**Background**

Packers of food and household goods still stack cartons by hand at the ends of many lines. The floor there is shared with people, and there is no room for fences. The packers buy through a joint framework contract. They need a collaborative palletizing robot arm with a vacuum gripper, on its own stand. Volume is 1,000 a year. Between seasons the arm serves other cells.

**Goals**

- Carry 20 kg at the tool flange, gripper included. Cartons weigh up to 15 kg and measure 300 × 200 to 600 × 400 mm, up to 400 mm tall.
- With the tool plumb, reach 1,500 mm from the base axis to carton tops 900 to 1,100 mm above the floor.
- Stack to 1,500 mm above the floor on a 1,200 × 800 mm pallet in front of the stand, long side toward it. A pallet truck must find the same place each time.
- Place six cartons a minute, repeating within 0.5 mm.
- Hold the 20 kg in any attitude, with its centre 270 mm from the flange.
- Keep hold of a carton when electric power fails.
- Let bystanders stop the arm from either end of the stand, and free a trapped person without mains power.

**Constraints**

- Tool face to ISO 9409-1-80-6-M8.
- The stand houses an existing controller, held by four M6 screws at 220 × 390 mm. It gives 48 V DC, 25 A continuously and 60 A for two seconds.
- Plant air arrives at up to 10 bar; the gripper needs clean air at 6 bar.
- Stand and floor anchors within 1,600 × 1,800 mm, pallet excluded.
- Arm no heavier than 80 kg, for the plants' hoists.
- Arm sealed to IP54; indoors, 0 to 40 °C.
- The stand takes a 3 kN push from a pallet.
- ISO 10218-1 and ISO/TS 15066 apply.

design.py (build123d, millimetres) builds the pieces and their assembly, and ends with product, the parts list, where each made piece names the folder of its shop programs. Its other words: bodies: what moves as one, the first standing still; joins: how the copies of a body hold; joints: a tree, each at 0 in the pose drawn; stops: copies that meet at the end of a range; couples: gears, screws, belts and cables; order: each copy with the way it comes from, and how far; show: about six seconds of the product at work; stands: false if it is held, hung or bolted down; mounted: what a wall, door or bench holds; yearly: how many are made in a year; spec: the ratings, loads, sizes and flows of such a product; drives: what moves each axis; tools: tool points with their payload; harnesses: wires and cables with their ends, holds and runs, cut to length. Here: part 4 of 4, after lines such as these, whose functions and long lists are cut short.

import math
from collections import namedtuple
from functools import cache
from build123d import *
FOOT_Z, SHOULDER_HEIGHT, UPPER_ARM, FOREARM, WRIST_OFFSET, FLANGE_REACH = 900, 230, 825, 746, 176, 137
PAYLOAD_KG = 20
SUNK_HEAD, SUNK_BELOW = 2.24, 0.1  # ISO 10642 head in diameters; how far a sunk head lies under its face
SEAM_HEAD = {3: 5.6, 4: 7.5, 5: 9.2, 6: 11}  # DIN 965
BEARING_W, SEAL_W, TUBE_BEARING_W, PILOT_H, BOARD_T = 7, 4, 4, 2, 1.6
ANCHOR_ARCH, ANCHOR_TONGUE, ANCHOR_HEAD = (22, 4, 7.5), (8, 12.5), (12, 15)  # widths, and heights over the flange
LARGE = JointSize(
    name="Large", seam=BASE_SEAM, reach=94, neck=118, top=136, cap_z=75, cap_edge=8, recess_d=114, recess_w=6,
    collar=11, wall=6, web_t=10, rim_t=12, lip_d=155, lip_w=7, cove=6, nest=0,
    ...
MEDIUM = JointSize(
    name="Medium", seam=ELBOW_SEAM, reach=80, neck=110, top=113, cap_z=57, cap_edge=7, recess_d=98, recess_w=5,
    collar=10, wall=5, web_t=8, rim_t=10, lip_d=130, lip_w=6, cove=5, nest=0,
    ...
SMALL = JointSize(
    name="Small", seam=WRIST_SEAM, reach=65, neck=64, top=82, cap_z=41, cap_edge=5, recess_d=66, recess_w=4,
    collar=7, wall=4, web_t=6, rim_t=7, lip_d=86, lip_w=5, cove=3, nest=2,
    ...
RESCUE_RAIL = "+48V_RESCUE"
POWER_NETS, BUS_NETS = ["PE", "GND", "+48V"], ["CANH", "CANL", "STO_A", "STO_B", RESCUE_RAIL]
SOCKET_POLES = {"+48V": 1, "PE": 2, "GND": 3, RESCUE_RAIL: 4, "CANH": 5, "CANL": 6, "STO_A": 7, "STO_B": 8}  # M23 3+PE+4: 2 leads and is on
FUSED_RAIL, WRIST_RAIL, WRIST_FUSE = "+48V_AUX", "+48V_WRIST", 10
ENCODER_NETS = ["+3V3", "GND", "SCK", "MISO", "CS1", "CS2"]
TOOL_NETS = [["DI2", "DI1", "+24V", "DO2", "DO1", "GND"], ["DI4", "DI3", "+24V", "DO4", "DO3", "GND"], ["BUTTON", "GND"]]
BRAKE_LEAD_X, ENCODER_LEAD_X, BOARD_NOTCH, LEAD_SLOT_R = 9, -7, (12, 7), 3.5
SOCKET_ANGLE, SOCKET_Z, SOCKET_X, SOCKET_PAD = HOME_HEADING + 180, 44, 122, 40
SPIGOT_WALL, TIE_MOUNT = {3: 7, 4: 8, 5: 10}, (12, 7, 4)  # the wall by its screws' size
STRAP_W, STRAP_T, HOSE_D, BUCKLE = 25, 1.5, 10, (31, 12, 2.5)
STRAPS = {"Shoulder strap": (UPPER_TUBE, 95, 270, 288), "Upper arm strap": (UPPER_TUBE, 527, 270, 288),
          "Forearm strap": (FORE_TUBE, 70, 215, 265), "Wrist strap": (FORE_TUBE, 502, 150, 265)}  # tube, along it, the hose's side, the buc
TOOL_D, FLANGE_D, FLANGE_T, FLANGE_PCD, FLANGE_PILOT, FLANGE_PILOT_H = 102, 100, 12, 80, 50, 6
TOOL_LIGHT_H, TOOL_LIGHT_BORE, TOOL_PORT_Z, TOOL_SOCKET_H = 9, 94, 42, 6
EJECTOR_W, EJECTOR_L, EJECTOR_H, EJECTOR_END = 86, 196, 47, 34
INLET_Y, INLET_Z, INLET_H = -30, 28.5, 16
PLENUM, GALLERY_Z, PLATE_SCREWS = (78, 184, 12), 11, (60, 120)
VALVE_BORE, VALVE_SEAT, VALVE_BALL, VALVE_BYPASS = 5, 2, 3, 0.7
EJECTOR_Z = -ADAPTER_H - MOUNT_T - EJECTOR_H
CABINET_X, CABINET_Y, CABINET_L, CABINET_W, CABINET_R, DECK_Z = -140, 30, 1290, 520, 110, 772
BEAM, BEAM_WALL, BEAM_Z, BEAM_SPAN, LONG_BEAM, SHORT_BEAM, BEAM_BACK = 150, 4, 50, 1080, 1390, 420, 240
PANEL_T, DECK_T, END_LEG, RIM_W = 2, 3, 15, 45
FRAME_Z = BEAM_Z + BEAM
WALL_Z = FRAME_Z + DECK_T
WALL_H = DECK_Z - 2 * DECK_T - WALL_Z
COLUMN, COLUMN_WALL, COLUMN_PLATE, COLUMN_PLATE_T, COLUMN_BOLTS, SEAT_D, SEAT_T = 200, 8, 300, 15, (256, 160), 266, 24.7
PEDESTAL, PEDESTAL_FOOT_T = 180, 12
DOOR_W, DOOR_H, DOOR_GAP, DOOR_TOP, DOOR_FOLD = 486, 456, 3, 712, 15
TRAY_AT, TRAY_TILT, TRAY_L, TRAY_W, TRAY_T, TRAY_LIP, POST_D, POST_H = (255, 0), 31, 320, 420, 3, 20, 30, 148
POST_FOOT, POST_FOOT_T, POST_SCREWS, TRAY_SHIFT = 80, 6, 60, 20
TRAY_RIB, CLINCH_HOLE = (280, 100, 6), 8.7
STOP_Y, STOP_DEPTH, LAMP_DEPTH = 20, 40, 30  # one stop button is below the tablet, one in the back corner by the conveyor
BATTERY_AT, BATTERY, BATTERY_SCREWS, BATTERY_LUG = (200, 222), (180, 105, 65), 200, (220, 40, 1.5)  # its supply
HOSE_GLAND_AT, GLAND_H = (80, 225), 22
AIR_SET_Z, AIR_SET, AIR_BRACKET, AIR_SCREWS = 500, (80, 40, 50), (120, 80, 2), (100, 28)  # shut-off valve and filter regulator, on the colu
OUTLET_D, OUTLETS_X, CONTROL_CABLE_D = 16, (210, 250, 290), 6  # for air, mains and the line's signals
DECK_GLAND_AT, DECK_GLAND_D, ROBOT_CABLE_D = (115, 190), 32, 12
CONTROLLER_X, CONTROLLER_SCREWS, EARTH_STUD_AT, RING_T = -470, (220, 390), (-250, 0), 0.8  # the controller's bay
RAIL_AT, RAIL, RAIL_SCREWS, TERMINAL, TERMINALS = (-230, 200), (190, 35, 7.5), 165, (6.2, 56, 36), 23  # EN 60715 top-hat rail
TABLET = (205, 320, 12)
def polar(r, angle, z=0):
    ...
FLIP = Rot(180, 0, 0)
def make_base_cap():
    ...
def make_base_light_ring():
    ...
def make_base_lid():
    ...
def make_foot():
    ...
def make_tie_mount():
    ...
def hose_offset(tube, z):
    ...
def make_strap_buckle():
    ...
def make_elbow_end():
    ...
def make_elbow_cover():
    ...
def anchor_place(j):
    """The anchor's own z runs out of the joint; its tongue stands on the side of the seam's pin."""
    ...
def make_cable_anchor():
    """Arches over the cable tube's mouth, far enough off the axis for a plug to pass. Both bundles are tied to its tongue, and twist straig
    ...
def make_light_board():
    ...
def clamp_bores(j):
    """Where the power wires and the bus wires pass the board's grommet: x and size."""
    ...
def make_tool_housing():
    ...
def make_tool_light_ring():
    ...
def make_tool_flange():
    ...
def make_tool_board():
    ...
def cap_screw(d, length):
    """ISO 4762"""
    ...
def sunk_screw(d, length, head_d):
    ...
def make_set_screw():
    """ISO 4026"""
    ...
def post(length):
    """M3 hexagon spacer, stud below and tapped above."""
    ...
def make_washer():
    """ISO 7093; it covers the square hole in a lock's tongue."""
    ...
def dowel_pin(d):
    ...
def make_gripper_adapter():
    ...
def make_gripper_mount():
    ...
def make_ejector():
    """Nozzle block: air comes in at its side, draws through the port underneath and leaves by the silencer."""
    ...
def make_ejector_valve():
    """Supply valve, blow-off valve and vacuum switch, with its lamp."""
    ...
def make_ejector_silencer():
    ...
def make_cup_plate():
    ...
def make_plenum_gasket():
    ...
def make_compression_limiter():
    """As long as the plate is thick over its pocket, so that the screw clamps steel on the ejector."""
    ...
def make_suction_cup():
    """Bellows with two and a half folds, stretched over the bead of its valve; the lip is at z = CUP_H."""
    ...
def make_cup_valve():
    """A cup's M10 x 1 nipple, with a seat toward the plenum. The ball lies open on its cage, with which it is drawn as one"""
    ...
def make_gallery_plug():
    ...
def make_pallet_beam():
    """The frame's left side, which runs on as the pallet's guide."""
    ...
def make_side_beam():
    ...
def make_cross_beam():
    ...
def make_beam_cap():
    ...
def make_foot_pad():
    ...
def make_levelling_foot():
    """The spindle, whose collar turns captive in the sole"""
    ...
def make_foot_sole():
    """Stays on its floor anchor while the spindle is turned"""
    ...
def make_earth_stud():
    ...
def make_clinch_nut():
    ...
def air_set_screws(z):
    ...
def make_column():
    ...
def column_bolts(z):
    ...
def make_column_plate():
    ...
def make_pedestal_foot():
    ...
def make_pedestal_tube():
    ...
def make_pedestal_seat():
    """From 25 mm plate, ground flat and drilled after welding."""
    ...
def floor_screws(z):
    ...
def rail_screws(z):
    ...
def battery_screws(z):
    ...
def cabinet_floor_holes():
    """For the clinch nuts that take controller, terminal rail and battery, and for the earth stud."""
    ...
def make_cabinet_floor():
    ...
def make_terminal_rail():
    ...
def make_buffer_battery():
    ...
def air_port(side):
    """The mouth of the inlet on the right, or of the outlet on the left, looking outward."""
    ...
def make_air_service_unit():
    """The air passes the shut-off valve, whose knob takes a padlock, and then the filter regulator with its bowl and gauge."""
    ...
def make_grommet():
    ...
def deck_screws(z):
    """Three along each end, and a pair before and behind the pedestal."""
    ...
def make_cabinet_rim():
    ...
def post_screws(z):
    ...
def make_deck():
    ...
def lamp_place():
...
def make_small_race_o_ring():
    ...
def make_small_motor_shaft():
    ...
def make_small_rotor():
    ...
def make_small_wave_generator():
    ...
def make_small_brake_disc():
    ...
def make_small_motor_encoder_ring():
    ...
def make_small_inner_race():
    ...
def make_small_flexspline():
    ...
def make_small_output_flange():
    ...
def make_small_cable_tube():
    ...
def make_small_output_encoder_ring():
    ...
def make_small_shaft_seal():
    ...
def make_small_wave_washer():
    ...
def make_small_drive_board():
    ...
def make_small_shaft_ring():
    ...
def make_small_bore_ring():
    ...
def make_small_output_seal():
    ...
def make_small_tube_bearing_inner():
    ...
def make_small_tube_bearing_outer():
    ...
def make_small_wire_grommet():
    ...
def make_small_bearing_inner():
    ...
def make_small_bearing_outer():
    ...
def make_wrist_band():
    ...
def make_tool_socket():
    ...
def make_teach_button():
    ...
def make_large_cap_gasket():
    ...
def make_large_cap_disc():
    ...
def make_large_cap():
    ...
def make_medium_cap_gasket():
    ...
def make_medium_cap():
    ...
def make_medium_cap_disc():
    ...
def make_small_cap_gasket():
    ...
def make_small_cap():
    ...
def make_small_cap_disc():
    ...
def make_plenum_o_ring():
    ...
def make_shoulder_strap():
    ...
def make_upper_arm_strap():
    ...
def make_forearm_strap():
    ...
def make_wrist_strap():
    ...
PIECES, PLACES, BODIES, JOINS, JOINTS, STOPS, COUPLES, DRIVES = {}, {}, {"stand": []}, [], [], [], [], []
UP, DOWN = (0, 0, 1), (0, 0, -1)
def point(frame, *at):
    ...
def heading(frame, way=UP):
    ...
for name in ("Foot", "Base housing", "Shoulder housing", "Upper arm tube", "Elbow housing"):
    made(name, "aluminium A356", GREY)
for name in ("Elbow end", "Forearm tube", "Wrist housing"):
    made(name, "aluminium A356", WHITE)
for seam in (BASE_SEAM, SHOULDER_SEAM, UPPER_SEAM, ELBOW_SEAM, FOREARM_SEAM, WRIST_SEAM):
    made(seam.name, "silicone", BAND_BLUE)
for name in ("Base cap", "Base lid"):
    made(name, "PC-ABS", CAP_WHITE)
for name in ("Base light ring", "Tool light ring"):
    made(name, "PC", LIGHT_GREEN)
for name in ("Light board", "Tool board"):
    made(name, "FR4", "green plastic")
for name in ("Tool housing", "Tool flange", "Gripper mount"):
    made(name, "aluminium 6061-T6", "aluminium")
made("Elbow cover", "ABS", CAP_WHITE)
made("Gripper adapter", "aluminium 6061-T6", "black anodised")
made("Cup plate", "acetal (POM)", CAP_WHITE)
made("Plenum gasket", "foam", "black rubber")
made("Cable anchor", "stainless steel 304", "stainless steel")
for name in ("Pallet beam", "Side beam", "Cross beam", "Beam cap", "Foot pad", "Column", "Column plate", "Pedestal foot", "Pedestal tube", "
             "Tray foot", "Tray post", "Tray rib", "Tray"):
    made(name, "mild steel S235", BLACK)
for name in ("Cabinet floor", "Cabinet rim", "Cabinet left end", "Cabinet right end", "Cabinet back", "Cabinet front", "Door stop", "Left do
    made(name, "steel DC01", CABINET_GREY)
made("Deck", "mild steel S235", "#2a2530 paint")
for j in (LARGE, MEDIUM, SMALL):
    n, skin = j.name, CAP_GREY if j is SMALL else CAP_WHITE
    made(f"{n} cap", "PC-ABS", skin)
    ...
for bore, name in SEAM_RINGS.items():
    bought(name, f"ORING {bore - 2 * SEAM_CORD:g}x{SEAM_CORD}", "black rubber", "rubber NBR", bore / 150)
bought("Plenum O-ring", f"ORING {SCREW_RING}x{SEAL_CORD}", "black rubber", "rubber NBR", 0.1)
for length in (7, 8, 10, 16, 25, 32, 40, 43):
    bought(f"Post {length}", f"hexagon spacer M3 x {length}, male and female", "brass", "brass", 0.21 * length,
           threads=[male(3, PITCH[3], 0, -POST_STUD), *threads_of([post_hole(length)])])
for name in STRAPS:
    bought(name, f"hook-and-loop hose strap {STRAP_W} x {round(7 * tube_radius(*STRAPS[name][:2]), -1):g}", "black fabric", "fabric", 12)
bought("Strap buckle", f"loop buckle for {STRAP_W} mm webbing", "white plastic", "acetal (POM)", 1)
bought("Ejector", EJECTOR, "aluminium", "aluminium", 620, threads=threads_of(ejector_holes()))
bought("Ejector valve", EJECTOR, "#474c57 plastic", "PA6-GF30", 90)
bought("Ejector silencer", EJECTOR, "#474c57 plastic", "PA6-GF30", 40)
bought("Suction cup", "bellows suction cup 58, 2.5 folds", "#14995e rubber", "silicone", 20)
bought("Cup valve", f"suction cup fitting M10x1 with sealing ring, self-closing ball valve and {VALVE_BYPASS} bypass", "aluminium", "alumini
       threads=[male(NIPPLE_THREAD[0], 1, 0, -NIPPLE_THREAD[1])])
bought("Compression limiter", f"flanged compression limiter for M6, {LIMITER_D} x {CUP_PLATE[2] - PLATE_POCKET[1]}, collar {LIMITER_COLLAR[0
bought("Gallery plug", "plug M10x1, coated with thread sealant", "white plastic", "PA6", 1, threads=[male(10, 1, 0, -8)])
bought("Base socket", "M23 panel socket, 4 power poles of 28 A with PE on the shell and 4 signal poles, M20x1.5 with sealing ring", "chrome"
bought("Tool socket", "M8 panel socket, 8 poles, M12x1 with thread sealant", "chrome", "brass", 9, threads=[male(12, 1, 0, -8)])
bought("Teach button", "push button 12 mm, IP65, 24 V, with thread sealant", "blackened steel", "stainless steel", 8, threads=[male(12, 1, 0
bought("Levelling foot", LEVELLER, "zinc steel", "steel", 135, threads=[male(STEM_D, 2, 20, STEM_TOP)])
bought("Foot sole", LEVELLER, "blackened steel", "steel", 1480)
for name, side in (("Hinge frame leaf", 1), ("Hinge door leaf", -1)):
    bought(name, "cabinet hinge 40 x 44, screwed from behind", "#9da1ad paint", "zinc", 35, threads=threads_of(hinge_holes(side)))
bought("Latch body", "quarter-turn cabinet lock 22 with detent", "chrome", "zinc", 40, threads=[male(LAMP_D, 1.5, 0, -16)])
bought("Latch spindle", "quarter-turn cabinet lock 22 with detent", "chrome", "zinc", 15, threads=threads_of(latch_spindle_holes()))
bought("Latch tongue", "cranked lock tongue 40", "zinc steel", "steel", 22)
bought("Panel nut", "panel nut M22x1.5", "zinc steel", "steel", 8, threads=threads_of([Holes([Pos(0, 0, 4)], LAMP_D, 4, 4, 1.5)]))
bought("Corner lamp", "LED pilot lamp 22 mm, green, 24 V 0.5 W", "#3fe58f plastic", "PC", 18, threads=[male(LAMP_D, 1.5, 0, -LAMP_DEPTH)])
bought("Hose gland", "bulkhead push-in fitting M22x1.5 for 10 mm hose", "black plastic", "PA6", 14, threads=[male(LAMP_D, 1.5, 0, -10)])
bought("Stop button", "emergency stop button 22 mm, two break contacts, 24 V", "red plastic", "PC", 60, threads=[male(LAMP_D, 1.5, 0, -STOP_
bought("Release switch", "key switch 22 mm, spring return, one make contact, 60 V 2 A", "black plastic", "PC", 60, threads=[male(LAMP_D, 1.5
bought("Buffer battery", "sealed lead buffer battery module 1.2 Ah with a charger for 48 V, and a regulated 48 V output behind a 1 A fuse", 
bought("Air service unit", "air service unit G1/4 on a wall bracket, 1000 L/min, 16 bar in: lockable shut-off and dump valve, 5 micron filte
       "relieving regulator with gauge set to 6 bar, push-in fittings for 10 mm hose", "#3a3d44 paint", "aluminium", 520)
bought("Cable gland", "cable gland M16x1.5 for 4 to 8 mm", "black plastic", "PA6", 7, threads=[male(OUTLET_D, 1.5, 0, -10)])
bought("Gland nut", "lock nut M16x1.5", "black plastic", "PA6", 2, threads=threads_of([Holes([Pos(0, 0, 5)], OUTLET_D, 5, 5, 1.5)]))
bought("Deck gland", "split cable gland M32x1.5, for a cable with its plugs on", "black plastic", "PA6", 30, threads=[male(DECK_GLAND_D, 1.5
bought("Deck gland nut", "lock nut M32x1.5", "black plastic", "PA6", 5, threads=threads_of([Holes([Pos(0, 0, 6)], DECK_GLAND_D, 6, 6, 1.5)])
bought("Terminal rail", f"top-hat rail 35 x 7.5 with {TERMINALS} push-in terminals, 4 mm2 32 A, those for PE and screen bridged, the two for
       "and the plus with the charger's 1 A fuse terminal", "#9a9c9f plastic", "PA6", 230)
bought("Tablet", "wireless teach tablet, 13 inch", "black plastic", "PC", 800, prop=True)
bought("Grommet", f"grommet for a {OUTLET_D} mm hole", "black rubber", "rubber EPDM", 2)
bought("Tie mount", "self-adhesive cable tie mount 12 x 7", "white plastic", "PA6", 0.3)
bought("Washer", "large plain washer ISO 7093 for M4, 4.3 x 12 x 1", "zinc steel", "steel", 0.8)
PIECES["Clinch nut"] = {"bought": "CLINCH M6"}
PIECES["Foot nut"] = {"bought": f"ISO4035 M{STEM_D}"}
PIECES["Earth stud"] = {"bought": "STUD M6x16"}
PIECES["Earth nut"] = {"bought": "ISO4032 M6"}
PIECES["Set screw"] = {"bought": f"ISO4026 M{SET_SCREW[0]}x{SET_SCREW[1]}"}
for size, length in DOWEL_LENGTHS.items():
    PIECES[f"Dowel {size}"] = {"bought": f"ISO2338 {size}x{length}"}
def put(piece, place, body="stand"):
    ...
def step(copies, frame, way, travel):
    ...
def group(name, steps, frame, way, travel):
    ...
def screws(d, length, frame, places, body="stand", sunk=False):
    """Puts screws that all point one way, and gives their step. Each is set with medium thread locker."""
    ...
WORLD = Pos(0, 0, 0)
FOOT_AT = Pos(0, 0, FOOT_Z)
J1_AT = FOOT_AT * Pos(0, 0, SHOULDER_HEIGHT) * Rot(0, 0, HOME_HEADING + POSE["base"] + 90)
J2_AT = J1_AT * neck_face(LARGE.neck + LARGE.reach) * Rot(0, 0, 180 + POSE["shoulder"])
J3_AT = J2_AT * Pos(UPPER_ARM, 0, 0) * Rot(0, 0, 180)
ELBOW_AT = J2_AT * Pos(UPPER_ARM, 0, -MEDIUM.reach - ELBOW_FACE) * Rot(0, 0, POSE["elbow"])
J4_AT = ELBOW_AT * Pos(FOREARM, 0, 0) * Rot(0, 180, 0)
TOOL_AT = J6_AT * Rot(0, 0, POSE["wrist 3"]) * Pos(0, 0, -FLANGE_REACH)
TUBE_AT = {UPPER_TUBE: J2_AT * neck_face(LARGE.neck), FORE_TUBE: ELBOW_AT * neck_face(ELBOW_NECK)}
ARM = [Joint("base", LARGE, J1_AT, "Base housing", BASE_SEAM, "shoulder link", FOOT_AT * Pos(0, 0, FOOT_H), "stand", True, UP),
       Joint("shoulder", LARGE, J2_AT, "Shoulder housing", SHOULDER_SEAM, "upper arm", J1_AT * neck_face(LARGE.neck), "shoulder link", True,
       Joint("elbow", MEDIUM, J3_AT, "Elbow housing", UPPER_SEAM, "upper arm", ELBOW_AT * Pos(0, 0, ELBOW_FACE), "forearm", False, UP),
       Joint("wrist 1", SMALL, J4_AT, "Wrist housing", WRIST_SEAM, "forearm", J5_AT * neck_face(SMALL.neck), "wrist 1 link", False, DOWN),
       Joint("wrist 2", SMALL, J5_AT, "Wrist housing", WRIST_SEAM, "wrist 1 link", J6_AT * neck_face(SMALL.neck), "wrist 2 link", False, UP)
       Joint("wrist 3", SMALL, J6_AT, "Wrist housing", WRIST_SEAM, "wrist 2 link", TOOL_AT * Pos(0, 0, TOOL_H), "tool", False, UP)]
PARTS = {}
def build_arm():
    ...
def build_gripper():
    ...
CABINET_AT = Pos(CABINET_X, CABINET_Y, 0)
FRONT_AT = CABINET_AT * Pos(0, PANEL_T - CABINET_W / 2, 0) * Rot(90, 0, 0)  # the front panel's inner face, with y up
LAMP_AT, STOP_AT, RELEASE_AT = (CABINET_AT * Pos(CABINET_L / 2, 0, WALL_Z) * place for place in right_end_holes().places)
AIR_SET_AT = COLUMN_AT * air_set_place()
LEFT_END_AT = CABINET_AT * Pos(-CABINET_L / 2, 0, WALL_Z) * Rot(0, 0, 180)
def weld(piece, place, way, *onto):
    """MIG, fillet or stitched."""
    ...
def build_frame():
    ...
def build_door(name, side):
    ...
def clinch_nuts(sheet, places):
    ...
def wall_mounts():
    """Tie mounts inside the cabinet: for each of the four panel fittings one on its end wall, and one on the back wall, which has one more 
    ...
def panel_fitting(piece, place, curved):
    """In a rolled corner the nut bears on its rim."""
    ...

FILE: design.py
def build_stand():
    middle = WALL_Z + WALL_H / 2
    ends = ("Cabinet right end-1", "Cabinet left end-1")
    rim = [{"put": [put("Cabinet rim", CABINET_AT * Pos(0, 0, WALL_Z + WALL_H))]},
           clinch_nuts("Cabinet rim-1", [CABINET_AT * place for place in deck_screws(WALL_Z + WALL_H)])]
    JOINS.extend(["Cabinet rim-1", wall, "weld"] for wall in ("Cabinet front-1", "Cabinet back-1", *ends))
    JOINS.append(["Earth stud-1", "Cabinet floor-1", "press"])
    shell = [{"put": [put("Cabinet floor", CABINET_AT * Pos(0, 0, FRAME_Z))]},
             clinch_nuts("Cabinet floor-1", [CABINET_AT * Pos(0, 0, FRAME_Z - DECK_T) * place for place in cabinet_floor_holes()[0].places]),
             step(put("Earth stud", Pos(*EARTH_STUD_AT, FRAME_Z)), WORLD, DOWN, 20),
             weld("Cabinet right end", CABINET_AT * Pos(CABINET_L / 2, 0, WALL_Z), UP, "Cabinet floor-1"),
             weld("Cabinet left end", LEFT_END_AT, UP, "Cabinet floor-1"),
             weld("Cabinet front", FRONT_AT * Pos(0, middle, 0), (0, -1, 0), "Cabinet floor-1", *ends),
             *(weld("Door stop", FRONT_AT * Pos(x, DOOR_TOP - DOOR_H - 6, -PANEL_T), (0, 1, 0), "Cabinet front-1") for x in (-80, 80)),
             weld("Cabinet back", FRONT_AT * Pos(0, middle, PANEL_T - CABINET_W), (0, 1, 0), "Cabinet floor-1", *ends),
             *group("rim", rim, WORLD, UP, 40), step(put("Grommet", Pos(OUTLETS_X[0], 0, FRAME_Z)), WORLD, UP, DECK_Z),
             step([put("Cable gland", Pos(x, 0, WALL_Z)) for x in OUTLETS_X[1:]], WORLD, UP, DECK_Z),
             step([put("Gland nut", Pos(x, 0, FRAME_Z) * FLIP) for x in OUTLETS_X[1:]], WORLD, DOWN, 15)]
    pedestal = [{"put": [put("Pedestal foot", Pos(0, 0, DECK_Z))]}, weld("Pedestal tube", Pos(0, 0, DECK_Z + PEDESTAL_FOOT_T), UP, "Pedestal foot-1"),
                weld("Pedestal seat", Pos(0, 0, FOOT_Z - SEAT_T), UP, "Pedestal tube-1")]
    tray_at, gland_at, battery_at = Pos(*TRAY_AT, DECK_Z), Pos(*HOSE_GLAND_AT, DECK_Z), Pos(*BATTERY_AT, WALL_Z)
    deck = [{"put": [put("Deck", CABINET_AT * Pos(0, 0, DECK_Z - DECK_T))]}, clinch_nuts("Deck-1", [tray_at * place for place in post_screws(-DECK_T)]),
            step(put("Hose gland", gland_at), WORLD, UP, 20), step(put("Panel nut", gland_at * Pos(0, 0, -DECK_T - 4)), WORLD, DOWN, 15),
            step(put("Deck gland", Pos(*DECK_GLAND_AT, DECK_Z)), WORLD, UP, 20), step(put("Deck gland nut", Pos(*DECK_GLAND_AT, DECK_Z - DECK_T) * FLIP), WORLD, DOWN, 15)]
    battery = {"put": [put("Buffer battery", battery_at)], "path": [[0, 0, 20], [90, -40, 0], [0, 0, DECK_Z]]}  # down beside the column, then under the rim
    slope = tray_at * Pos(0, 0, POST_FOOT_T + POST_H) * Rot(0, TRAY_TILT, 0) * Pos(TRAY_SHIFT, 0, 0)
    JOINS.append(["Tablet-1", "Tray-1", "rests"])
    rest = [{"put": [put("Tray foot", tray_at)]}, weld("Tray post", tray_at * Pos(0, 0, POST_FOOT_T), UP, "Tray foot-1"),
            weld("Tray rib", slope, UP, "Tray post-1"), weld("Tray", slope * Pos(0, 0, TRAY_RIB[2]), UP, "Tray rib-1")]
    return [*build_frame(), *group("cabinet", shell, WORLD, UP, 600), screws(6, 10, CABINET_AT, floor_screws(WALL_Z)),
            step(put("Air service unit", AIR_SET_AT), AIR_SET_AT, UP, CABINET_W / 2), screws(6, 10, AIR_SET_AT, air_set_screws(AIR_BRACKET[2])),
            *build_door("Left door", -1), *build_door("Right door", 1), *wall_mounts(),
            *panel_fitting("Corner lamp", LAMP_AT, True), *panel_fitting("Stop button", STOP_AT, False), *panel_fitting("Stop button", LEFT_END_AT * lamp_place(), True),
            *panel_fitting("Release switch", RELEASE_AT, False), battery, screws(6, 10, battery_at, battery_screws(BATTERY_LUG[2])),
            step(put("Terminal rail", Pos(*RAIL_AT, WALL_Z)), WORLD, UP, DECK_Z), screws(6, 10, Pos(*RAIL_AT, WALL_Z), rail_screws(1)),
            step(put("Earth nut", Pos(*EARTH_STUD_AT, WALL_Z + RING_T)), WORLD, UP, DECK_Z),
            *group("deck", deck, WORLD, UP, 20), screws(6, 10, CABINET_AT, deck_screws(DECK_Z)),
            *group("pedestal", pedestal, WORLD, UP, 20), screws(12, 30, WORLD, column_bolts(DECK_Z + PEDESTAL_FOOT_T)),
            *group("tablet rest", rest, WORLD, UP, 20), screws(6, 16, tray_at, post_screws(POST_FOOT_T)),
            step(put("Tablet", slope * Pos((TRAY_L - TABLET[0]) / 2 - TRAY_T, 0, TRAY_RIB[2] + TRAY_T)), slope, UP, 30)]


ORDER = [*build_stand(), *build_arm(), *build_gripper()]


# ======== Wiring
# Rails: 48 V 25 A (60 A for two seconds) from the controller's 25 A slow fuse, in at the base's M23 socket and on from drive board to drive board,
#   on PTFE wire that bears 28 A: one AWG12 a pole, or three AWG18. The controller's chopper takes the braking energy at 52 V, and each board has a TVS.
#   The elbow's board passes it on to wrist and tool through a 10 A slow fuse, on one AWG16 a pole or on two AWG22, which bear 10.6 A.
#   A joint that turns 360 degrees each way has the thin wires; three are spliced to an AWG12 tail before each plug. They twist along the axis from
#   the anchor to the grommet: 1760 degrees a metre in base and shoulder, where they bear 2020, and 2580 in the wrist, where they bear 2990.
#   PE has wires of its own, from the socket's leading contact and shell to one post in each housing; the minus touches no housing.
#   The robot cable's screen is clamped all round in its plug's shell, and its drain wire ends on a PE terminal.
#   Behind a 1 A fuse each drive board feeds its brake, and two switchers make 12 V 0.6 A for gate drivers and light, and 3.3 V 0.6 A for logic and encoders.
#   Behind a 1 A fuse the tool board makes 24 V 0.6 A for the tool sockets and the light, and 3.3 V.
# Beside the power wires run five twisted ones: the CAN FD pair, the two torque-off lines and the rescue line.
# Each motor hangs on its board's bridge (J3), each brake on two low-side switches in series (J4), each pair of encoders on SPI (J5).
# Both channels of each stop button go to the controller, as do those of the line's stops outside the arm's sweep. It brakes the arm by its motors and
#   then opens STO_A and STO_B: either one takes the supply off all gate drivers and closes all brakes. The 48 V, the tool's 24 V and the air stay on.
# To free a person after a stop or a loss of power, the key switch is held: it puts the buffer battery on the rescue line. Through diodes that line feeds
#   each board's logic and brake and closes the upper brake switch, but reaches neither bridge nor gate drivers. The two encoders of a joint show
#   when it is pushed; only that brake lifts, in pulses that keep the joint slow, and it closes when the key is let go.
#   The battery's charger hangs on the 48 V, behind a 1 A fuse terminal.
# The ejector sucks unless DO1 of the first tool socket shuts its valve, so a loss of power drops nothing; DO2 blows off, DI1 is the vacuum switch.
# Its air is filtered and held to 6 bar in the cabinet, where a valve shuts it off, vents the hose and is locked for service.
# The hand-guiding button is an input of the tool board.
COLOURS = {"+48V": "red", FUSED_RAIL: "red", "PE": "green-yellow", "STO_A": "orange", "STO_B": "violet", RESCUE_RAIL: "brown",
           "+24V": "brown", "+12V": "orange", "+3V3": "red", "GND": "black", "CANH": "yellow", "CANL": "green", "U": "red", "V": "yellow",
           "W": "blue", "SCK": "yellow", "MISO": "green", "CS1": "blue", "DO1": "pink", "DO3": "pink", "DO2": "grey", "DO4": "grey", "DI1": "blue", "DI3": "blue"}
SIGNAL_AMPS, RESCUE_AMPS, CHARGE_AMPS = 0.1, 0.5, 0.3


def plug(joint, ref, after=None):
    return {"board": PARTS[joint.name]["drive board"], "ref": ref, **({"after": after} if after else {})}


def end_on(copy, by, frame, at, out, row=None, **more):
    return {"on": copy, "by": by, "at": point(frame, *at), "out": heading(frame, out), **({"row": heading(frame, row)} if row else {}), **more}


def harness(name, after, a, b, way, wires=(), **more):
    """One run from end a to end b; wires are (net, pin at a, pin at b, size, amps)."""
    listed = [[net, f"a.{pin_a}", f"b.{pin_b}", f"{size} {COLOURS.get(net, 'white')}", amps] for net, pin_a, pin_b, size, amps in wires]
    return {"name": name, "after": after, "ends": {"a": a, "b": b}, "runs": [["a", *way, "b"]], "wires": listed, **more}


def pin_to_pin(nets, size, amps=SIGNAL_AMPS):
    return [(net, k + 1, k + 1, size, amps) for k, net in enumerate(nets)]


LEAD_LENGTHS = {"Large": (32, 95, 48), "Medium": (29, 90, 48), "Small": (30, 75, 30)}  # motor, brake (plugged with the board held off), encoders
MOTOR_WIRES = {"Large": ("AWG12 PTFE flex", 3.1, 2), "Medium": ("AWG12 PTFE flex", 4, 1), "Small": ("AWG18 PTFE flex", 2, 1)}  # with their pitch, and leads a phase


def joint_leads(joint):
    j, at, p = joint.size, joint.at, PARTS[joint.name]
    (size, pitch, leads), lengths = MOTOR_WIRES[j.name], LEAD_LENGTHS[j.name]

    def on_rim(part, x, z, apart):
        return end_on(p[part], "lead", at, (x, -math.sqrt(j.brake_d ** 2 / 4 - x ** 2), z), (0, -1, 0), (1, 0, 0), pitch=apart)

    coil = end_on(p["stator"], "lead", at, (j.lead_x, 0, j.stator1), UP, (0, -1, 0), pitch=pitch)
    return [harness(f"{joint.name} motor leads", p["stator"], coil, plug(joint, "J3", p["drive board"]),
                    [lengths[0], point(at, 2 - j.carrier_d / 2, 0, j.plate1)], pin_to_pin("UVW" * leads, size, j.hold_amps / leads)),
            harness(f"{joint.name} brake leads", p["output encoder ring"], on_rim("brake", BRAKE_LEAD_X, j.plate1 + 4, 1.5), plug(joint, "J4"), [lengths[1]],
                    pin_to_pin([FUSED_RAIL, "BRAKE"], "AWG26 silicone", 0.21)),
            harness(f"{joint.name} encoder leads", p["drive board"], on_rim("encoder reader", ENCODER_LEAD_X, j.reader0 + BOARD_T / 2, 1), plug(joint, "J5"),
                    [lengths[2], point(at, ENCODER_LEAD_X, -j.board_d / 2 - 2, j.board0 - 2)], pin_to_pin(ENCODER_NETS, "AWG28"))]


def tie_at(mount, aside=0, lift=3.2):
    place = PLACES["Tie mount"][int(mount.split("-")[1]) - 1]
    return {"tie": mount, "at": point(place, 0, aside, TIE_MOUNT[2] + lift), "along": heading(place, (1, 0, 0))}


LINK_WIRES = {"Base": ("AWG18", 3, LARGE.supply_amps), "Shoulder": ("AWG18", 3, LARGE.supply_amps), "Upper arm": ("AWG12", 1, MEDIUM.supply_amps),
              "Forearm": ("AWG16", 1, SMALL.supply_amps), "Wrist 1": ("AWG22", 2, 8), "Wrist 2": ("AWG22", 2, 6), "Wrist 3": ("AWG22", 2, 0.6)}  # size, wires a pole, amps
LINK_LENGTHS = {"power": {"Base": (128, 45, 216, 25, 13.5), "Shoulder": (115, 36, 216, 25, 13.5), "Upper arm": (64, 660, 190), "Forearm": (190, 620, 150, 190, 38),
                          "Wrist 1": (105, 143, 19), "Wrist 2": (105, 143, 19), "Wrist 3": (80, 143, 19)},
                "bus": {"Base": (150, 212, 40), "Shoulder": (150, 216, 40), "Upper arm": (82, 660, 200), "Forearm": (200, 620, 150, 190, 38),
                        "Wrist 1": (115, 143, 32), "Wrist 2": (115, 143, 32), "Wrist 3": (90, 142, 32)}}
TAIL_WIRE = "AWG12"


def link_harnesses(kind):
    """The power or the bus wires. A harness that twists is threaded through its joint and tied to the anchor on the bench, untwisted at the middle of the travel.
    Its tail goes into the next neck as the links meet, with a loop that lets the board there be held off while it is plugged."""
    base, shoulder, elbow, wrist1, wrist2, wrist3 = ARM
    power = kind == "power"
    from_tube, from_neck, side, nets = ("J1", "J2", 1, POWER_NETS) if power else ("J7", "J8", -1, BUS_NETS)

    def tie(mount):
        return tie_at(mount, 1.5) if power else tie_at(mount, -3.5, 1.4)

    def splice(body, frame, at, along):
        return {"by": "splice", "at": point(frame, *at), "along": heading(frame, along), "body": body}

    def link(name, joint, a, b, holds, leads, splices=(), plus="+48V", poles=None):
        """It is laid with that joint. Leads name the points on the way to a hold, a splice or the end b."""
        size, count, amps = LINK_WIRES[name] if power else ("AWG26", 1, SIGNAL_AMPS)
        ends = {"a": a, **dict(zip(("first", "last"), splices)), "b": b}
        stretches = [(TAIL_WIRE, 1), (size, count), (TAIL_WIRE, 1)] if splices else [(size, count)]
        wires, way = [], ["a"]
        for k, net in enumerate(nets, 1):
            pins = [f"{end}.{poles[net] if poles and end == 'a' else k}" for end in ends]
            load = {"PE": 0, RESCUE_RAIL: RESCUE_AMPS}.get(net, amps)
            if (name, net) != ("Wrist 3", RESCUE_RAIL):  # the tool has no brake
                wires += [[plus if net == "+48V" else net, start, end, f"{gauge} PTFE flex {COLOURS[net]}", round(load / many, 2)]
                          for start, end, (gauge, many) in zip(pins, pins[1:], stretches) for _ in range(many)]
        for length, stop in zip(LINK_LENGTHS[kind][name], ["first", *holds, "last", "b"] if splices else [*holds, "b"]):
            way += [length, *leads.get(stop, []), stop]
        return {"name": f"{name} {kind}", "after": PARTS[joint.name]["output encoder ring"], "ends": ends, "holds": holds,
                "runs": [way if power else {"via": way, "cover": "twisted"}], "wires": wires}

    def on_axis(joint):
        """The two holds between which a harness twists."""
        j, p, (x, bundle) = joint.size, PARTS[joint.name], clamp_bores(joint.size)[kind]
        tongue = joint.sleeve * Pos(0, 0, j.reach) * anchor_place(j) * Pos(x, -bundle / 2 - 0.1, (ANCHOR_ARCH[2] + ANCHOR_TONGUE[1]) / 2)
        return {"anchor": {"tie": p["anchor"], "at": point(tongue), "along": heading(joint.at)},
                "grommet": {"by": p["wire grommet"], "at": point(joint.at, x, 0, j.board0 + BOARD_T / 2), "along": heading(joint.at)}}

    def on_top(joint):
        """A wrist's power plug is soldered on once its wires are through the tube."""
        end = plug(joint, from_tube, PARTS[joint.name]["drive board"])
        return {**end, "fitted_in_place": True} if power and joint.size is SMALL else end

    def up_the_tube(joint):
        """Each bundle keeps to its own side of the bore."""
        j, bundle = joint.size, clamp_bores(joint.size)[kind][1]
        turn = (joint.at.inverse() * joint.sleeve * Rot(0, 0, 90)).orientation.Z
        return [point(joint.at, *polar(side * (j.tube_bore - bundle - 2) / 2, turn * (1 - share), j.tube0 + share * (j.tube1 - j.tube0))) for share in (0.25, 0.5, 0.75)]

    def through(name, joint, a, loop, first=None, **more):
        if not (power and first):
            return link(name, joint, a, on_top(joint), on_axis(joint), {"anchor": loop, "grommet": up_the_tube(joint)}, **more)
        last = splice(joint.case, joint.at, (2, 20, joint.size.board0 + 10), (0, 1, 0))
        return link(name, joint, a, on_top(joint), on_axis(joint), {"first": loop, "grommet": up_the_tube(joint)}, (first, last), **more)

    def loop_in(neck):
        return [point(neck.at, neck.size.carrier_d / 2 + neck.size.r // 7, 22 * side, neck.size.plate0 - 4)]

    socket, pitch = PLACES["Base socket"][0], 4 if power else 1.5
    inlet = end_on("Base socket-1", "solder", socket, (3 * side, 0, -12), DOWN, after="@base joint",
                   pins={str(SOCKET_POLES[net]): point(socket, 3 * side, pitch * (k - (len(nets) - 1) / 2), -12) for k, net in enumerate(nets)})
    upper, fore, at_elbow = PARTS["Upper arm tube"], PARTS["Forearm tube"], on_axis(elbow)
    at_elbow["anchor"]["after"] = "@wrist 1 joint"  # tied through the elbow's port
    return [through("Base", base, inlet, [], splice("stand", FOOT_AT, polar(5, SOCKET_ANGLE, 82), UP), poles=SOCKET_POLES),
            through("Shoulder", shoulder, plug(base, from_neck), loop_in(base), splice(base.case, J1_AT, (LARGE.r, 0, 25), DOWN)),
            link("Upper arm", shoulder, plug(shoulder, from_neck), plug(elbow, from_neck), {"near": tie(upper[0]), "far": tie(upper[1])},
                 {"b": [point(J3_AT, 68, 35 * side, 25)]}),
            link("Forearm", wrist1, plug(wrist1, from_neck), on_top(elbow), {"far": tie(fore[1]), "near": tie(fore[0]), **at_elbow},
                 {"far": [point(J4_AT, 75, 22 * side, 5)], "anchor": [point(ELBOW_AT, 40, 0, 5)]}, plus=f"+48V>{WRIST_RAIL}"),
            through("Wrist 1", wrist1, plug(wrist2, from_neck), loop_in(wrist2)), through("Wrist 2", wrist2, plug(wrist3, from_neck), loop_in(wrist3)),
            through("Wrist 3", wrist3, {"board": "Tool board-1", "ref": from_tube}, [point(TOOL_AT, 22, 12 * side, TOOL_PORT_Z + 3)])]


def small_harnesses():
    fittings = [("Tool socket", 0, 8, 3), ("Tool socket", 1, 8, 3), ("Teach button", 0, 12, 1)]  # piece, copy, its depth, its first pole
    leads = []
    for (piece, k, depth, first), ref, nets in zip(fittings, ("J2", "J3", "J4"), TOOL_NETS):
        poles = {str(first + n): point(PLACES[piece][k], 0, n - (len(nets) - 1) / 2, -depth) for n in range(len(nets))}
        leads.append(harness(f"{piece} {k + 1} leads", "Tool light ring-1", end_on(f"{piece}-{k + 1}", "lead", PLACES[piece][k], (0, 0, -depth), DOWN, pins=poles),
                             {"board": "Tool board-1", "ref": ref, "keyed": "by its number, marked on plug and board"}, [56],
                             [(net, first + n, n + 1, "AWG28", 0.5) for n, net in enumerate(nets)]))
    return [*leads, harness("Light leads", "Light board-1", plug(ARM[0], "J6"), {"board": "Light board-1", "ref": "J1"}, [36], pin_to_pin(["+12V", "LIGHT"], "AWG28", 0.16))]


def cabinet_lines():
    """The air comes from the main through the service unit. The cables end on the terminal rail; the controller beside it is left out, with its own leads"""
    def terminals(first, count, row=1):
        pitch, across, tall = TERMINAL
        at = (pitch * (first + (count - TERMINALS) / 2), row * across / 4, RAIL[2] + tall)
        return end_on("Terminal rail-1", "ferrule", PLACES["Terminal rail"][0], at, UP, (1, 0, 0), pitch=pitch)

    def cable(kind, d, cores, poles=None):
        listed = [[net, f"{poles[net] if poles else pin}", f"{pin}", colour, amps] for pin, (net, colour, amps) in enumerate(cores, 1)]
        return [{"kind": kind, "d": d, "from": "a", "to": "b", "cores": listed}]

    main = {"by": "open", "at": [OUTLETS_X[0], 0, BEAM_Z - 10], "out": UP}
    drain = ("PE", "grey 0.5 mm2", 0)  # of the screen
    cores = [drain, *((net, f"{COLOURS[net]} 4 mm2 PTFE", 0 if net == "PE" else LARGE.supply_amps) for net in POWER_NETS)]
    cores += [(net, f"{COLOURS[net]} 0.34 mm2", RESCUE_AMPS if net == RESCUE_RAIL else SIGNAL_AMPS) for net in BUS_NETS]
    battery = end_on("Buffer battery-1", "screw", PLACES["Buffer battery"][0], (-BATTERY[0] / 2, 25, 50), (-1, 0, 0), (0, 1, 0), pitch=5)
    inlet, outlet = (end_on("Air service unit-1", "fitting", AIR_SET_AT * air_port(side), (0, 0, 0), UP) for side in (1, -1))
    hose = [{"kind": "blue PU hose", "d": HOSE_D, "from": "a", "to": "b"}]
    lines = [harness("Air main", "Tablet-1", inlet, main, [575, [OUTLETS_X[0], 0, WALL_Z + 60], [OUTLETS_X[0], 0, FRAME_Z]], cables=hose),
             harness("Air supply", "Tablet-1", end_on("Hose gland-1", "fitting", PLACES["Hose gland"][0], (0, 0, -10), DOWN), outlet,
                     [645, [-60, 170, 640], [-150, 60, 570], [-150, -70, 515]], cables=hose),
             harness("Robot cable", "Base socket-1", end_on("Base socket-1", "M23 8", PLACES["Base socket"][0], (0, 0, 6), UP, exit=DOWN), terminals(5, len(cores)),
                     [175, "gland", 690], holds={"gland": {"by": "Deck gland-1", "at": [*DECK_GLAND_AT, DECK_Z + 5], "along": DOWN}},
                     cables=cable("8x4 screened PTFE hybrid cable", ROBOT_CABLE_D, cores, SOCKET_POLES)),
             harness("Battery cable", "Earth nut-1", battery, terminals(14, 3), [155, "back", 265], holds={"back": tie_at(PARTS["cabinet"][-1])},
                     cables=cable("3x0.5 control cable", CONTROL_CABLE_D, [("BATTERY", "brown", RESCUE_AMPS), ("GND", "blue", RESCUE_AMPS), ("CHARGE", "black", CHARGE_AMPS)])),
             harness("Earth lead", "Earth nut-1", {"on": "Earth stud-1", "by": "ring M6", "at": [*EARTH_STUD_AT, WALL_Z], "out": (0, 1, 0), "row": UP},
                     terminals(4, 1), [245], [("PE", 1, 1, "4 mm2", 0)])]
    stop = [("STOP_A", "brown"), ("STOP_A_BACK", "white"), ("STOP_B", "blue"), ("STOP_B_BACK", "black")]
    for k, (name, piece, copy, depth, lengths, first, cores) in enumerate([
            ("Stop cable", "Stop button", 1, STOP_DEPTH, (195, 640, 360), 17, stop),
            ("Lamp cable", "Corner lamp", 1, LAMP_DEPTH, (220, 730, 305), 21, [("+24V", "brown"), ("GND", "blue")]),
            ("Release cable", "Release switch", 1, STOP_DEPTH, (195, 605, 415), 13, [(RESCUE_RAIL, "brown"), ("BATTERY", "white")]),
            ("Conveyor stop cable", "Stop button", 2, STOP_DEPTH, (180, 475, 445), 0, stop)]):
        fitting = end_on(f"{piece}-{copy}", "screw", PLACES[piece][copy - 1], (0, 0, -depth), DOWN, (1, 0, 0), pitch=3.5)
        holds = {"end": tie_at(PARTS["cabinet"][k]), "back": tie_at(PARTS["cabinet"][k + 4])}
        row, amps = (-1, RESCUE_AMPS) if piece == "Release switch" else (1, SIGNAL_AMPS)  # the switch joins two terminals by their second clamps
        lines.append(harness(name, "Earth nut-1", fitting, terminals(first, len(cores), row), [lengths[0], "end", lengths[1], "back", lengths[2]], holds=holds,
                             cables=cable(f"{len(cores)}x0.5 control cable", CONTROL_CABLE_D, [(*core, amps) for core in cores])))
    return lines


def outer_lines():
    """The air hose under its straps, and the ejector's cable. The hose has slack for palletizing, not for the bare arm's whole turns."""
    eyes = {piece: {"by": f"{piece}-1", "at": point(PLACES[piece][0], hose_offset(tube, z), 0, 0), "along": heading(TUBE_AT[tube])}
            for piece, (tube, z, *_) in STRAPS.items()}
    shoulder, upper, fore, wrist = eyes
    inlet = (-EJECTOR_W / 2 - INLET_H, INLET_Y, EJECTOR_Z + INLET_Z)
    way = [920, [110, 205, 1070], point(J2_AT, 10, -130, -80), shoulder, 436, upper,
           625, point(J3_AT, 40, 95, -60), point(ELBOW_AT, -88, 10, 45), point(ELBOW_AT, -40, -78, 35), point(ELBOW_AT, 60, -82, 45), fore,
           442, point(ELBOW_AT, 400, 5, 58), wrist,
           720, point(ELBOW_AT, 682, -25, 56), *(point(TOOL_AT, *at) for at in ((-68, 141, 164), (-185, 114, 107), (-222, 62, 19), (-180, 10, -60)))]
    return [harness("Air hose", "Wrist strap-1", end_on("Hose gland-1", "fitting", PLACES["Hose gland"][0], (0, 0, GLAND_H), UP),
                    end_on("Ejector-1", "fitting", TOOL_AT, inlet, (-1, 0, 0)), way, holds=eyes,
                    cables=[{"kind": "black PU hose", "d": HOSE_D, "from": "a", "to": "b"}]),
            harness("Ejector cable", "Wrist strap-1", end_on("Tool socket-1", "M8 8", PLACES["Tool socket"][0], (0, 0, TOOL_SOCKET_H), UP),
                    end_on("Ejector valve-1", "mould", PLACES["Ejector valve"][0], (-EJECTOR_W / 2, 0, INLET_Z), (-1, 0, 0)), [325, point(TOOL_AT, -165, -35, -25)],
                    cables=[{"kind": "5x0.25 sensor cable", "d": 4.5, "from": "a", "to": "b", "amps": 0.15}])]


HARNESSES = [*(lead for joint in ARM for lead in joint_leads(joint)), *link_harnesses("power"), *link_harnesses("bus"),
             *small_harnesses(), *cabinet_lines(), *outer_lines()]


def copies(name, piece):
    return [place * piece for place in PLACES[name]]


if __name__ == "__main__":
    assembly = Compound(children=[
        *copies("Cabinet rim", make_cabinet_rim()),  # Cabinet rim
        *copies("Clinch nut", make_clinch_nut()),  # Clinch nut
        *copies("Cabinet floor", make_cabinet_floor()),  # Cabinet floor
        *copies("Cabinet right end", make_cabinet_right_end()),  # Cabinet right end
        *copies("Cabinet left end", make_cabinet_left_end()),  # Cabinet left end
        *copies("Cabinet front", make_cabinet_front()),  # Cabinet front
        *copies("Door stop", make_door_stop()),  # Door stop
        *copies("Cabinet back", make_cabinet_back()),  # Cabinet back
        *copies("Grommet", make_grommet()),  # Grommet
        *copies("Cable gland", make_cable_gland()),  # Cable gland
        *copies("Gland nut", make_gland_nut()),  # Gland nut
        *copies("Pedestal foot", make_pedestal_foot()),  # Pedestal foot
        *copies("Pedestal tube", make_pedestal_tube()),  # Pedestal tube
        *copies("Pedestal seat", make_pedestal_seat()),  # Pedestal seat
        *copies("Deck", make_deck()),  # Deck
        *copies("Tray foot", make_tray_foot()),  # Tray foot
        *copies("Tray post", make_tray_post()),  # Tray post
        *copies("Tray rib", make_tray_rib()),  # Tray rib
        *copies("Tray", make_tray()),  # Tray
        *copies("Pallet beam", make_pallet_beam()),  # Pallet beam
        *copies("Cross beam", make_cross_beam()),  # Cross beam
        *copies("Side beam", make_side_beam()),  # Side beam
        *copies("Beam cap", make_beam_cap()),  # Beam cap
        *copies("Foot pad", make_foot_pad()),  # Foot pad
        *copies("Levelling foot", make_levelling_foot()),  # Levelling foot
        *copies("Foot nut", make_foot_nut()),  # Foot nut
        *copies("Column plate", make_column_plate()),  # Column plate
        *copies("Column", make_column()),  # Column
        *copies("Latch body", make_latch_body()),  # Latch body
        *copies("Latch spindle", make_latch_spindle()),  # Latch spindle
        *copies("Left door", make_left_door()),  # Left door
        *copies("Hinge frame leaf", make_hinge_frame_leaf()),  # Hinge frame leaf
        *copies("Hinge door leaf", make_hinge_door_leaf()),  # Hinge door leaf
        *copies("Panel nut", make_panel_nut()),  # Panel nut
        *copies("Latch tongue", make_latch_tongue()),  # Latch tongue
        *copies("Right door", make_right_door()),  # Right door
        *copies("Tie mount", make_tie_mount()),  # Tie mount
        *copies("Cable anchor", make_cable_anchor()),  # Cable anchor
        *copies("Corner lamp", make_corner_lamp()),  # Corner lamp
        *copies("Stop button", make_stop_button()),  # Stop button
        *copies("Release switch", make_release_switch()),  # Release switch
        *copies("Buffer battery", make_buffer_battery()),  # Buffer battery
        *copies("Air service unit", make_air_service_unit()),  # Air service unit
        *copies("Tablet", make_tablet()),  # Tablet
        *copies("Hose gland", make_hose_gland()),  # Hose gland
        *copies("Deck gland", make_deck_gland()),  # Deck gland
        *copies("Deck gland nut", make_deck_gland_nut()),  # Deck gland nut
        *copies("Earth stud", make_earth_stud()),  # Earth stud
        *copies("Terminal rail", make_terminal_rail()),  # Terminal rail
        *copies("Earth nut", make_earth_nut()),  # Earth nut
        *copies("Foot sole", make_foot_sole()),  # Foot sole
        *copies("Set screw", make_set_screw()),  # Set screw
        *copies("Strap buckle", make_strap_buckle()),  # Strap buckle
        *copies("Foot", make_foot()),  # Foot
        *copies("Base socket", make_base_socket()),  # Base socket
        *copies("Base housing", make_base_housing()),  # Base housing
        *copies("Large motor carrier", make_large_motor_carrier()),  # Large motor carrier
        *copies("Large stator", make_large_stator()),  # Large stator
        *copies("Large rear plate", make_large_rear_plate()),  # Large rear plate
        *copies("Large brake", make_large_brake()),  # Large brake
        *copies("Large encoder reader", make_large_encoder_reader()),  # Large encoder reader
        *copies("Large circular spline", make_large_circular_spline()),  # Large circular spline
        *copies("Large outer race", make_large_outer_race()),  # Large outer race
        *copies("Large race seal", make_large_race_seal()),  # Large race seal
        *copies("Large spline O-ring", make_large_spline_o_ring()),  # Large spline O-ring
        *copies("Large race O-ring", make_large_race_o_ring()),  # Large race O-ring
        *copies("Large motor shaft", make_large_motor_shaft()),  # Large motor shaft
        *copies("Large rotor", make_large_rotor()),  # Large rotor
        *copies("Large wave generator", make_large_wave_generator()),  # Large wave generator
        *copies("Large brake disc", make_large_brake_disc()),  # Large brake disc
        *copies("Large motor encoder ring", make_large_motor_encoder_ring()),  # Large motor encoder ring
        *copies("Large inner race", make_large_inner_race()),  # Large inner race
        *copies("Large flexspline", make_large_flexspline()),  # Large flexspline
        *copies("Large output flange", make_large_output_flange()),  # Large output flange
        *copies("Large cable tube", make_large_cable_tube()),  # Large cable tube
        *copies("Large output encoder ring", make_large_output_encoder_ring()),  # Large output encoder ring
        *copies("Large shaft seal", make_large_shaft_seal()),  # Large shaft seal
        *copies("Large wave washer", make_large_wave_washer()),  # Large wave washer
        *copies("Large drive board", make_large_drive_board()),  # Large drive board
        *copies("Large shaft ring", make_large_shaft_ring()),  # Large shaft ring
        *copies("Large bore ring", make_large_bore_ring()),  # Large bore ring
        *copies("Large output seal", make_large_output_seal()),  # Large output seal
        *copies("Large tube bearing inner", make_large_tube_bearing_inner()),  # Large tube bearing inner
        *copies("Large tube bearing outer", make_large_tube_bearing_outer()),  # Large tube bearing outer
        *copies("Large wire grommet", make_large_wire_grommet()),  # Large wire grommet
        *copies("Large heat bridge", make_large_heat_bridge()),  # Large heat bridge
        *copies("Large heat pad", make_large_heat_pad()),  # Large heat pad
        *copies("Large bearing inner", make_large_bearing_inner()),  # Large bearing inner
        *copies("Large bearing outer", make_large_bearing_outer()),  # Large bearing outer
        *copies("Shoulder O-ring", make_shoulder_o_ring()),  # Shoulder O-ring
        *copies("Base band", make_base_band()),  # Base band
        *copies("Shoulder housing", make_shoulder_housing()),  # Shoulder housing
        *copies("Upper arm tube", make_upper_arm_tube()),  # Upper arm tube
        *copies("Elbow O-ring", make_elbow_o_ring()),  # Elbow O-ring
        *copies("Shoulder band", make_shoulder_band()),  # Shoulder band
        *copies("Elbow housing", make_elbow_housing()),  # Elbow housing
        *copies("Medium motor carrier", make_medium_motor_carrier()),  # Medium motor carrier
        *copies("Medium stator", make_medium_stator()),  # Medium stator
        *copies("Medium rear plate", make_medium_rear_plate()),  # Medium rear plate
        *copies("Medium brake", make_medium_brake()),  # Medium brake
        *copies("Medium encoder reader", make_medium_encoder_reader()),  # Medium encoder reader
        *copies("Medium circular spline", make_medium_circular_spline()),  # Medium circular spline
        *copies("Medium outer race", make_medium_outer_race()),  # Medium outer race
        *copies("Medium race seal", make_medium_race_seal()),  # Medium race seal
        *copies("Medium spline O-ring", make_medium_spline_o_ring()),  # Medium spline O-ring
        *copies("Medium race O-ring", make_medium_race_o_ring()),  # Medium race O-ring
        *copies("Medium motor shaft", make_medium_motor_shaft()),  # Medium motor shaft
        *copies("Medium rotor", make_medium_rotor()),  # Medium rotor
        *copies("Medium wave generator", make_medium_wave_generator()),  # Medium wave generator

        *copies("Medium brake disc", make_medium_brake_disc()),  # Medium brake disc
        *copies("Medium motor encoder ring", make_medium_motor_encoder_ring()),  # Medium motor encoder ring
        *copies("Medium inner race", make_medium_inner_race()),  # Medium inner race
        *copies("Medium flexspline", make_medium_flexspline()),  # Medium flexspline
        *copies("Medium output flange", make_medium_output_flange()),  # Medium output flange
        *copies("Medium cable tube", make_medium_cable_tube()),  # Medium cable tube
        *copies("Medium output encoder ring", make_medium_output_encoder_ring()),  # Medium output encoder ring
        *copies("Medium shaft seal", make_medium_shaft_seal()),  # Medium shaft seal
        *copies("Medium wave washer", make_medium_wave_washer()),  # Medium wave washer
        *copies("Medium drive board", make_medium_drive_board()),  # Medium drive board
        *copies("Medium shaft ring", make_medium_shaft_ring()),  # Medium shaft ring
        *copies("Medium bore ring", make_medium_bore_ring()),  # Medium bore ring
        *copies("Medium output seal", make_medium_output_seal()),  # Medium output seal
        *copies("Medium tube bearing inner", make_medium_tube_bearing_inner()),  # Medium tube bearing inner
        *copies("Medium tube bearing outer", make_medium_tube_bearing_outer()),  # Medium tube bearing outer
        *copies("Medium wire grommet", make_medium_wire_grommet()),  # Medium wire grommet
        *copies("Medium heat bridge", make_medium_heat_bridge()),  # Medium heat bridge
        *copies("Medium heat pad", make_medium_heat_pad()),  # Medium heat pad
        *copies("Medium bearing inner", make_medium_bearing_inner()),  # Medium bearing inner
        *copies("Medium bearing outer", make_medium_bearing_outer()),  # Medium bearing outer
        *copies("Upper arm band", make_upper_arm_band()),  # Upper arm band
        *copies("Elbow end", make_elbow_end()),  # Elbow end
        *copies("Elbow band", make_elbow_band()),  # Elbow band
        *copies("Forearm tube", make_forearm_tube()),  # Forearm tube
        *copies("Forearm O-ring", make_forearm_o_ring()),  # Forearm O-ring
        *copies("Wrist O-ring", make_wrist_o_ring()),  # Wrist O-ring
        *copies("Forearm band", make_forearm_band()),  # Forearm band
        *copies("Wrist housing", make_wrist_housing()),  # Wrist housing
        *copies("Small motor carrier", make_small_motor_carrier()),  # Small motor carrier
        *copies("Small stator", make_small_stator()),  # Small stator
        *copies("Small rear plate", make_small_rear_plate()),  # Small rear plate
        *copies("Small brake", make_small_brake()),  # Small brake
        *copies("Small encoder reader", make_small_encoder_reader()),  # Small encoder reader
        *copies("Small circular spline", make_small_circular_spline()),  # Small circular spline
        *copies("Small outer race", make_small_outer_race()),  # Small outer race
        *copies("Small race seal", make_small_race_seal()),  # Small race seal
        *copies("Small spline O-ring", make_small_spline_o_ring()),  # Small spline O-ring
        *copies("Small race O-ring", make_small_race_o_ring()),  # Small race O-ring
        *copies("Small motor shaft", make_small_motor_shaft()),  # Small motor shaft
        *copies("Small rotor", make_small_rotor()),  # Small rotor
        *copies("Small wave generator", make_small_wave_generator()),  # Small wave generator
        *copies("Small brake disc", make_small_brake_disc()),  # Small brake disc
        *copies("Small motor encoder ring", make_small_motor_encoder_ring()),  # Small motor encoder ring
        *copies("Small inner race", make_small_inner_race()),  # Small inner race
        *copies("Small flexspline", make_small_flexspline()),  # Small flexspline
        *copies("Small output flange", make_small_output_flange()),  # Small output flange
        *copies("Small cable tube", make_small_cable_tube()),  # Small cable tube
        *copies("Small output encoder ring", make_small_output_encoder_ring()),  # Small output encoder ring
        *copies("Small shaft seal", make_small_shaft_seal()),  # Small shaft seal
        *copies("Small wave washer", make_small_wave_washer()),  # Small wave washer
        *copies("Small drive board", make_small_drive_board()),  # Small drive board
        *copies("Small shaft ring", make_small_shaft_ring()),  # Small shaft ring
        *copies("Small bore ring", make_small_bore_ring()),  # Small bore ring
        *copies("Small output seal", make_small_output_seal()),  # Small output seal
        *copies("Small tube bearing inner", make_small_tube_bearing_inner()),  # Small tube bearing inner
        *copies("Small tube bearing outer", make_small_tube_bearing_outer()),  # Small tube bearing outer
        *copies("Small wire grommet", make_small_wire_grommet()),  # Small wire grommet
        *copies("Small bearing inner", make_small_bearing_inner()),  # Small bearing inner
        *copies("Small bearing outer", make_small_bearing_outer()),  # Small bearing outer
        *copies("Wrist band", make_wrist_band()),  # Wrist band
        *copies("Tool housing", make_tool_housing()),  # Tool housing
        *copies("Tool socket", make_tool_socket()),  # Tool socket
        *copies("Teach button", make_teach_button()),  # Teach button
        *copies("Tool flange", make_tool_flange()),  # Tool flange
        *copies("Tool board", make_tool_board()),  # Tool board
        *copies("Tool light ring", make_tool_light_ring()),  # Tool light ring
        *copies("Large cap gasket", make_large_cap_gasket()),  # Large cap gasket
        *copies("Light board", make_light_board()),  # Light board
        *copies("Base cap", make_base_cap()),  # Base cap
        *copies("Base light ring", make_base_light_ring()),  # Base light ring
        *copies("Base lid", make_base_lid()),  # Base lid
        *copies("Large cap disc", make_large_cap_disc()),  # Large cap disc
        *copies("Large cap", make_large_cap()),  # Large cap
        *copies("Medium cap gasket", make_medium_cap_gasket()),  # Medium cap gasket
        *copies("Medium cap", make_medium_cap()),  # Medium cap
        *copies("Medium cap disc", make_medium_cap_disc()),  # Medium cap disc
        *copies("Small cap gasket", make_small_cap_gasket()),  # Small cap gasket
        *copies("Small cap", make_small_cap()),  # Small cap
        *copies("Small cap disc", make_small_cap_disc()),  # Small cap disc
        *copies("Elbow cover", make_elbow_cover()),  # Elbow cover
        *copies("Gripper adapter", make_gripper_adapter()),  # Gripper adapter
        *copies("Cup plate", make_cup_plate()),  # Cup plate
        *copies("Plenum O-ring", make_plenum_o_ring()),  # Plenum O-ring
        *copies("Gripper mount", make_gripper_mount()),  # Gripper mount
        *copies("Ejector", make_ejector()),  # Ejector
        *copies("Ejector valve", make_ejector_valve()),  # Ejector valve
        *copies("Ejector silencer", make_ejector_silencer()),  # Ejector silencer
        *copies("Plenum gasket", make_plenum_gasket()),  # Plenum gasket
        *copies("Washer", make_washer()),  # Washer
        *copies("Gallery plug", make_gallery_plug()),  # Gallery plug
        *copies("Suction cup", make_suction_cup()),  # Suction cup
        *copies("Cup valve", make_cup_valve()),  # Cup valve
        *copies("Compression limiter", make_compression_limiter()),  # Compression limiter
        *copies("Shoulder strap", make_shoulder_strap()),  # Shoulder strap
        *copies("Upper arm strap", make_upper_arm_strap()),  # Upper arm strap
        *copies("Forearm strap", make_forearm_strap()),  # Forearm strap
        *copies("Wrist strap", make_wrist_strap()),  # Wrist strap
        *copies("Cap screw M10x20", cap_screw(10, 20)),  # Cap screw M10x20
        *copies("Cap screw M12x30", cap_screw(12, 30)),  # Cap screw M12x30
        *copies("Cap screw M2.5x12", cap_screw(2.5, 12)),  # Cap screw M2.5x12
        *copies("Cap screw M2.5x8", cap_screw(2.5, 8)),  # Cap screw M2.5x8
        *copies("Cap screw M3x12", cap_screw(3, 12)),  # Cap screw M3x12
        *copies("Cap screw M3x30", cap_screw(3, 30)),  # Cap screw M3x30
        *copies("Cap screw M3x6", cap_screw(3, 6)),  # Cap screw M3x6
        *copies("Cap screw M3x8", cap_screw(3, 8)),  # Cap screw M3x8
        *copies("Cap screw M4x16", cap_screw(4, 16)),  # Cap screw M4x16
        *copies("Cap screw M4x20", cap_screw(4, 20)),  # Cap screw M4x20
        *copies("Cap screw M4x35", cap_screw(4, 35)),  # Cap screw M4x35
        *copies("Cap screw M4x40", cap_screw(4, 40)),  # Cap screw M4x40
        *copies("Cap screw M4x6", cap_screw(4, 6)),  # Cap screw M4x6
        *copies("Cap screw M4x8", cap_screw(4, 8)),  # Cap screw M4x8
        *copies("Cap screw M5x12", cap_screw(5, 12)),  # Cap screw M5x12
        *copies("Cap screw M5x16", cap_screw(5, 16)),  # Cap screw M5x16
        *copies("Cap screw M6x10", cap_screw(6, 10)),  # Cap screw M6x10
        *copies("Cap screw M6x16", cap_screw(6, 16)),  # Cap screw M6x16
        *copies("Cap screw M6x20", cap_screw(6, 20)),  # Cap screw M6x20
        *copies("Cap screw M6x25", cap_screw(6, 25)),  # Cap screw M6x25
        *copies("Cap screw M6x55", cap_screw(6, 55)),  # Cap screw M6x55
        *copies("Cap screw M8x16", cap_screw(8, 16)),  # Cap screw M8x16
        *copies("Cap screw M8x20", cap_screw(8, 20)),  # Cap screw M8x20
        *copies("Cap screw M8x65", cap_screw(8, 65)),  # Cap screw M8x65
        *copies("Dowel 3", dowel_pin(3)),  # Dowel 3
        *copies("Dowel 6", dowel_pin(6)),  # Dowel 6
        *copies("Dowel 8", dowel_pin(8)),  # Dowel 8
        *copies("Post 10", post(10)),  # Post 10
        *copies("Post 16", post(16)),  # Post 16
        *copies("Post 25", post(25)),  # Post 25
        *copies("Post 32", post(32)),  # Post 32
        *copies("Post 40", post(40)),  # Post 40
        *copies("Post 43", post(43)),  # Post 43
        *copies("Post 7", post(7)),  # Post 7
        *copies("Post 8", post(8)),  # Post 8
        *copies("Seam screw M3x10", sunk_screw(3, 10, SEAM_HEAD[3])),  # Seam screw M3x10
        *copies("Seam screw M4x12", sunk_screw(4, 12, SEAM_HEAD[4])),  # Seam screw M4x12
        *copies("Seam screw M5x16", sunk_screw(5, 16, SEAM_HEAD[5])),  # Seam screw M5x16
        *copies("Seam screw M6x16", sunk_screw(6, 16, SEAM_HEAD[6])),  # Seam screw M6x16
        *copies("Sunk screw M6x20", sunk_screw(6, 20, SUNK_HEAD * 6)),  # Sunk screw M6x20
    ])

ARM_GRAMS, GRIPPER_GRAMS, STAND_GRAMS = 70000, 2800, 200000
product = {
    "name": "Dobot CR20A collaborative palletizing robot arm",
    "yearly": 1000,
    "pieces": PIECES,
    "bodies": BODIES,
    "joins": JOINS,
    "joints": JOINTS,
    "stops": STOPS,
    "couples": COUPLES,
    "drives": DRIVES,
    "tools": [{"on": "Tool flange-1", "at": point(TOOL_AT), "payload_kg": PAYLOAD_KG}],
    "harnesses": HARNESSES,
    "order": ORDER,
    "stands": False,
    "mounted": [f"Foot sole-{k + 1}" for k in range(len(PLACES["Foot sole"]))],  # each by an M12 floor anchor
    "show": [{"move": {"shoulder": -25, "elbow": -12, "wrist 1": 37}, "seconds": 0.9},
             {"move": {"base": -42, "shoulder": -12, "elbow": -48, "wrist 1": 60, "wrist 2": 20, "wrist 3": 42}, "seconds": 1.1},
             {"move": {"shoulder": 10, "elbow": -43, "wrist 1": 33, "wrist 2": 0}, "seconds": 0.7},
             {"move": {"shoulder": -12, "elbow": -48, "wrist 1": 60}, "seconds": 0.7},
             {"move": {"base": 65, "shoulder": -22, "elbow": -25, "wrist 1": 47, "wrist 3": -155}, "seconds": 1.5},
             {"move": {"shoulder": 1, "elbow": -16, "wrist 1": 15}, "seconds": 0.7},
             {"move": {"shoulder": -22, "elbow": -25, "wrist 1": 47}, "seconds": 0.6},
             {"move": {"base": 0, "shoulder": 0, "elbow": 0, "wrist 1": 0, "wrist 3": 0}, "seconds": 1.2}],
    "spec": {"grams": ARM_GRAMS + GRIPPER_GRAMS + STAND_GRAMS, "volts": 48, "watts": 48 * LARGE.supply_amps, "ip": 54,
             "mates": [["Tool flange-1", f"PCD {FLANGE_PCD}"]],
             "flows": [{"of": "air", "bar": 6, "in": point(TOOL_AT, 2 - EJECTOR_W / 2 - INLET_H, INLET_Y, EJECTOR_Z + INLET_Z),
                        "out": point(TOOL_AT, 0, EJECTOR_L / 2 - 2, EJECTOR_Z + INLET_Z), "bore": 6},
                       {"of": "air", "bar": 0.6, "in": point(PLACES["Suction cup"][0], 0, 0, 10),  # 0.6 bar below the room's air
                        "out": point(TOOL_AT, 0, PLENUM[1] / 2 - 11, EJECTOR_Z + 5), "bore": VALVE_BYPASS}]},
}
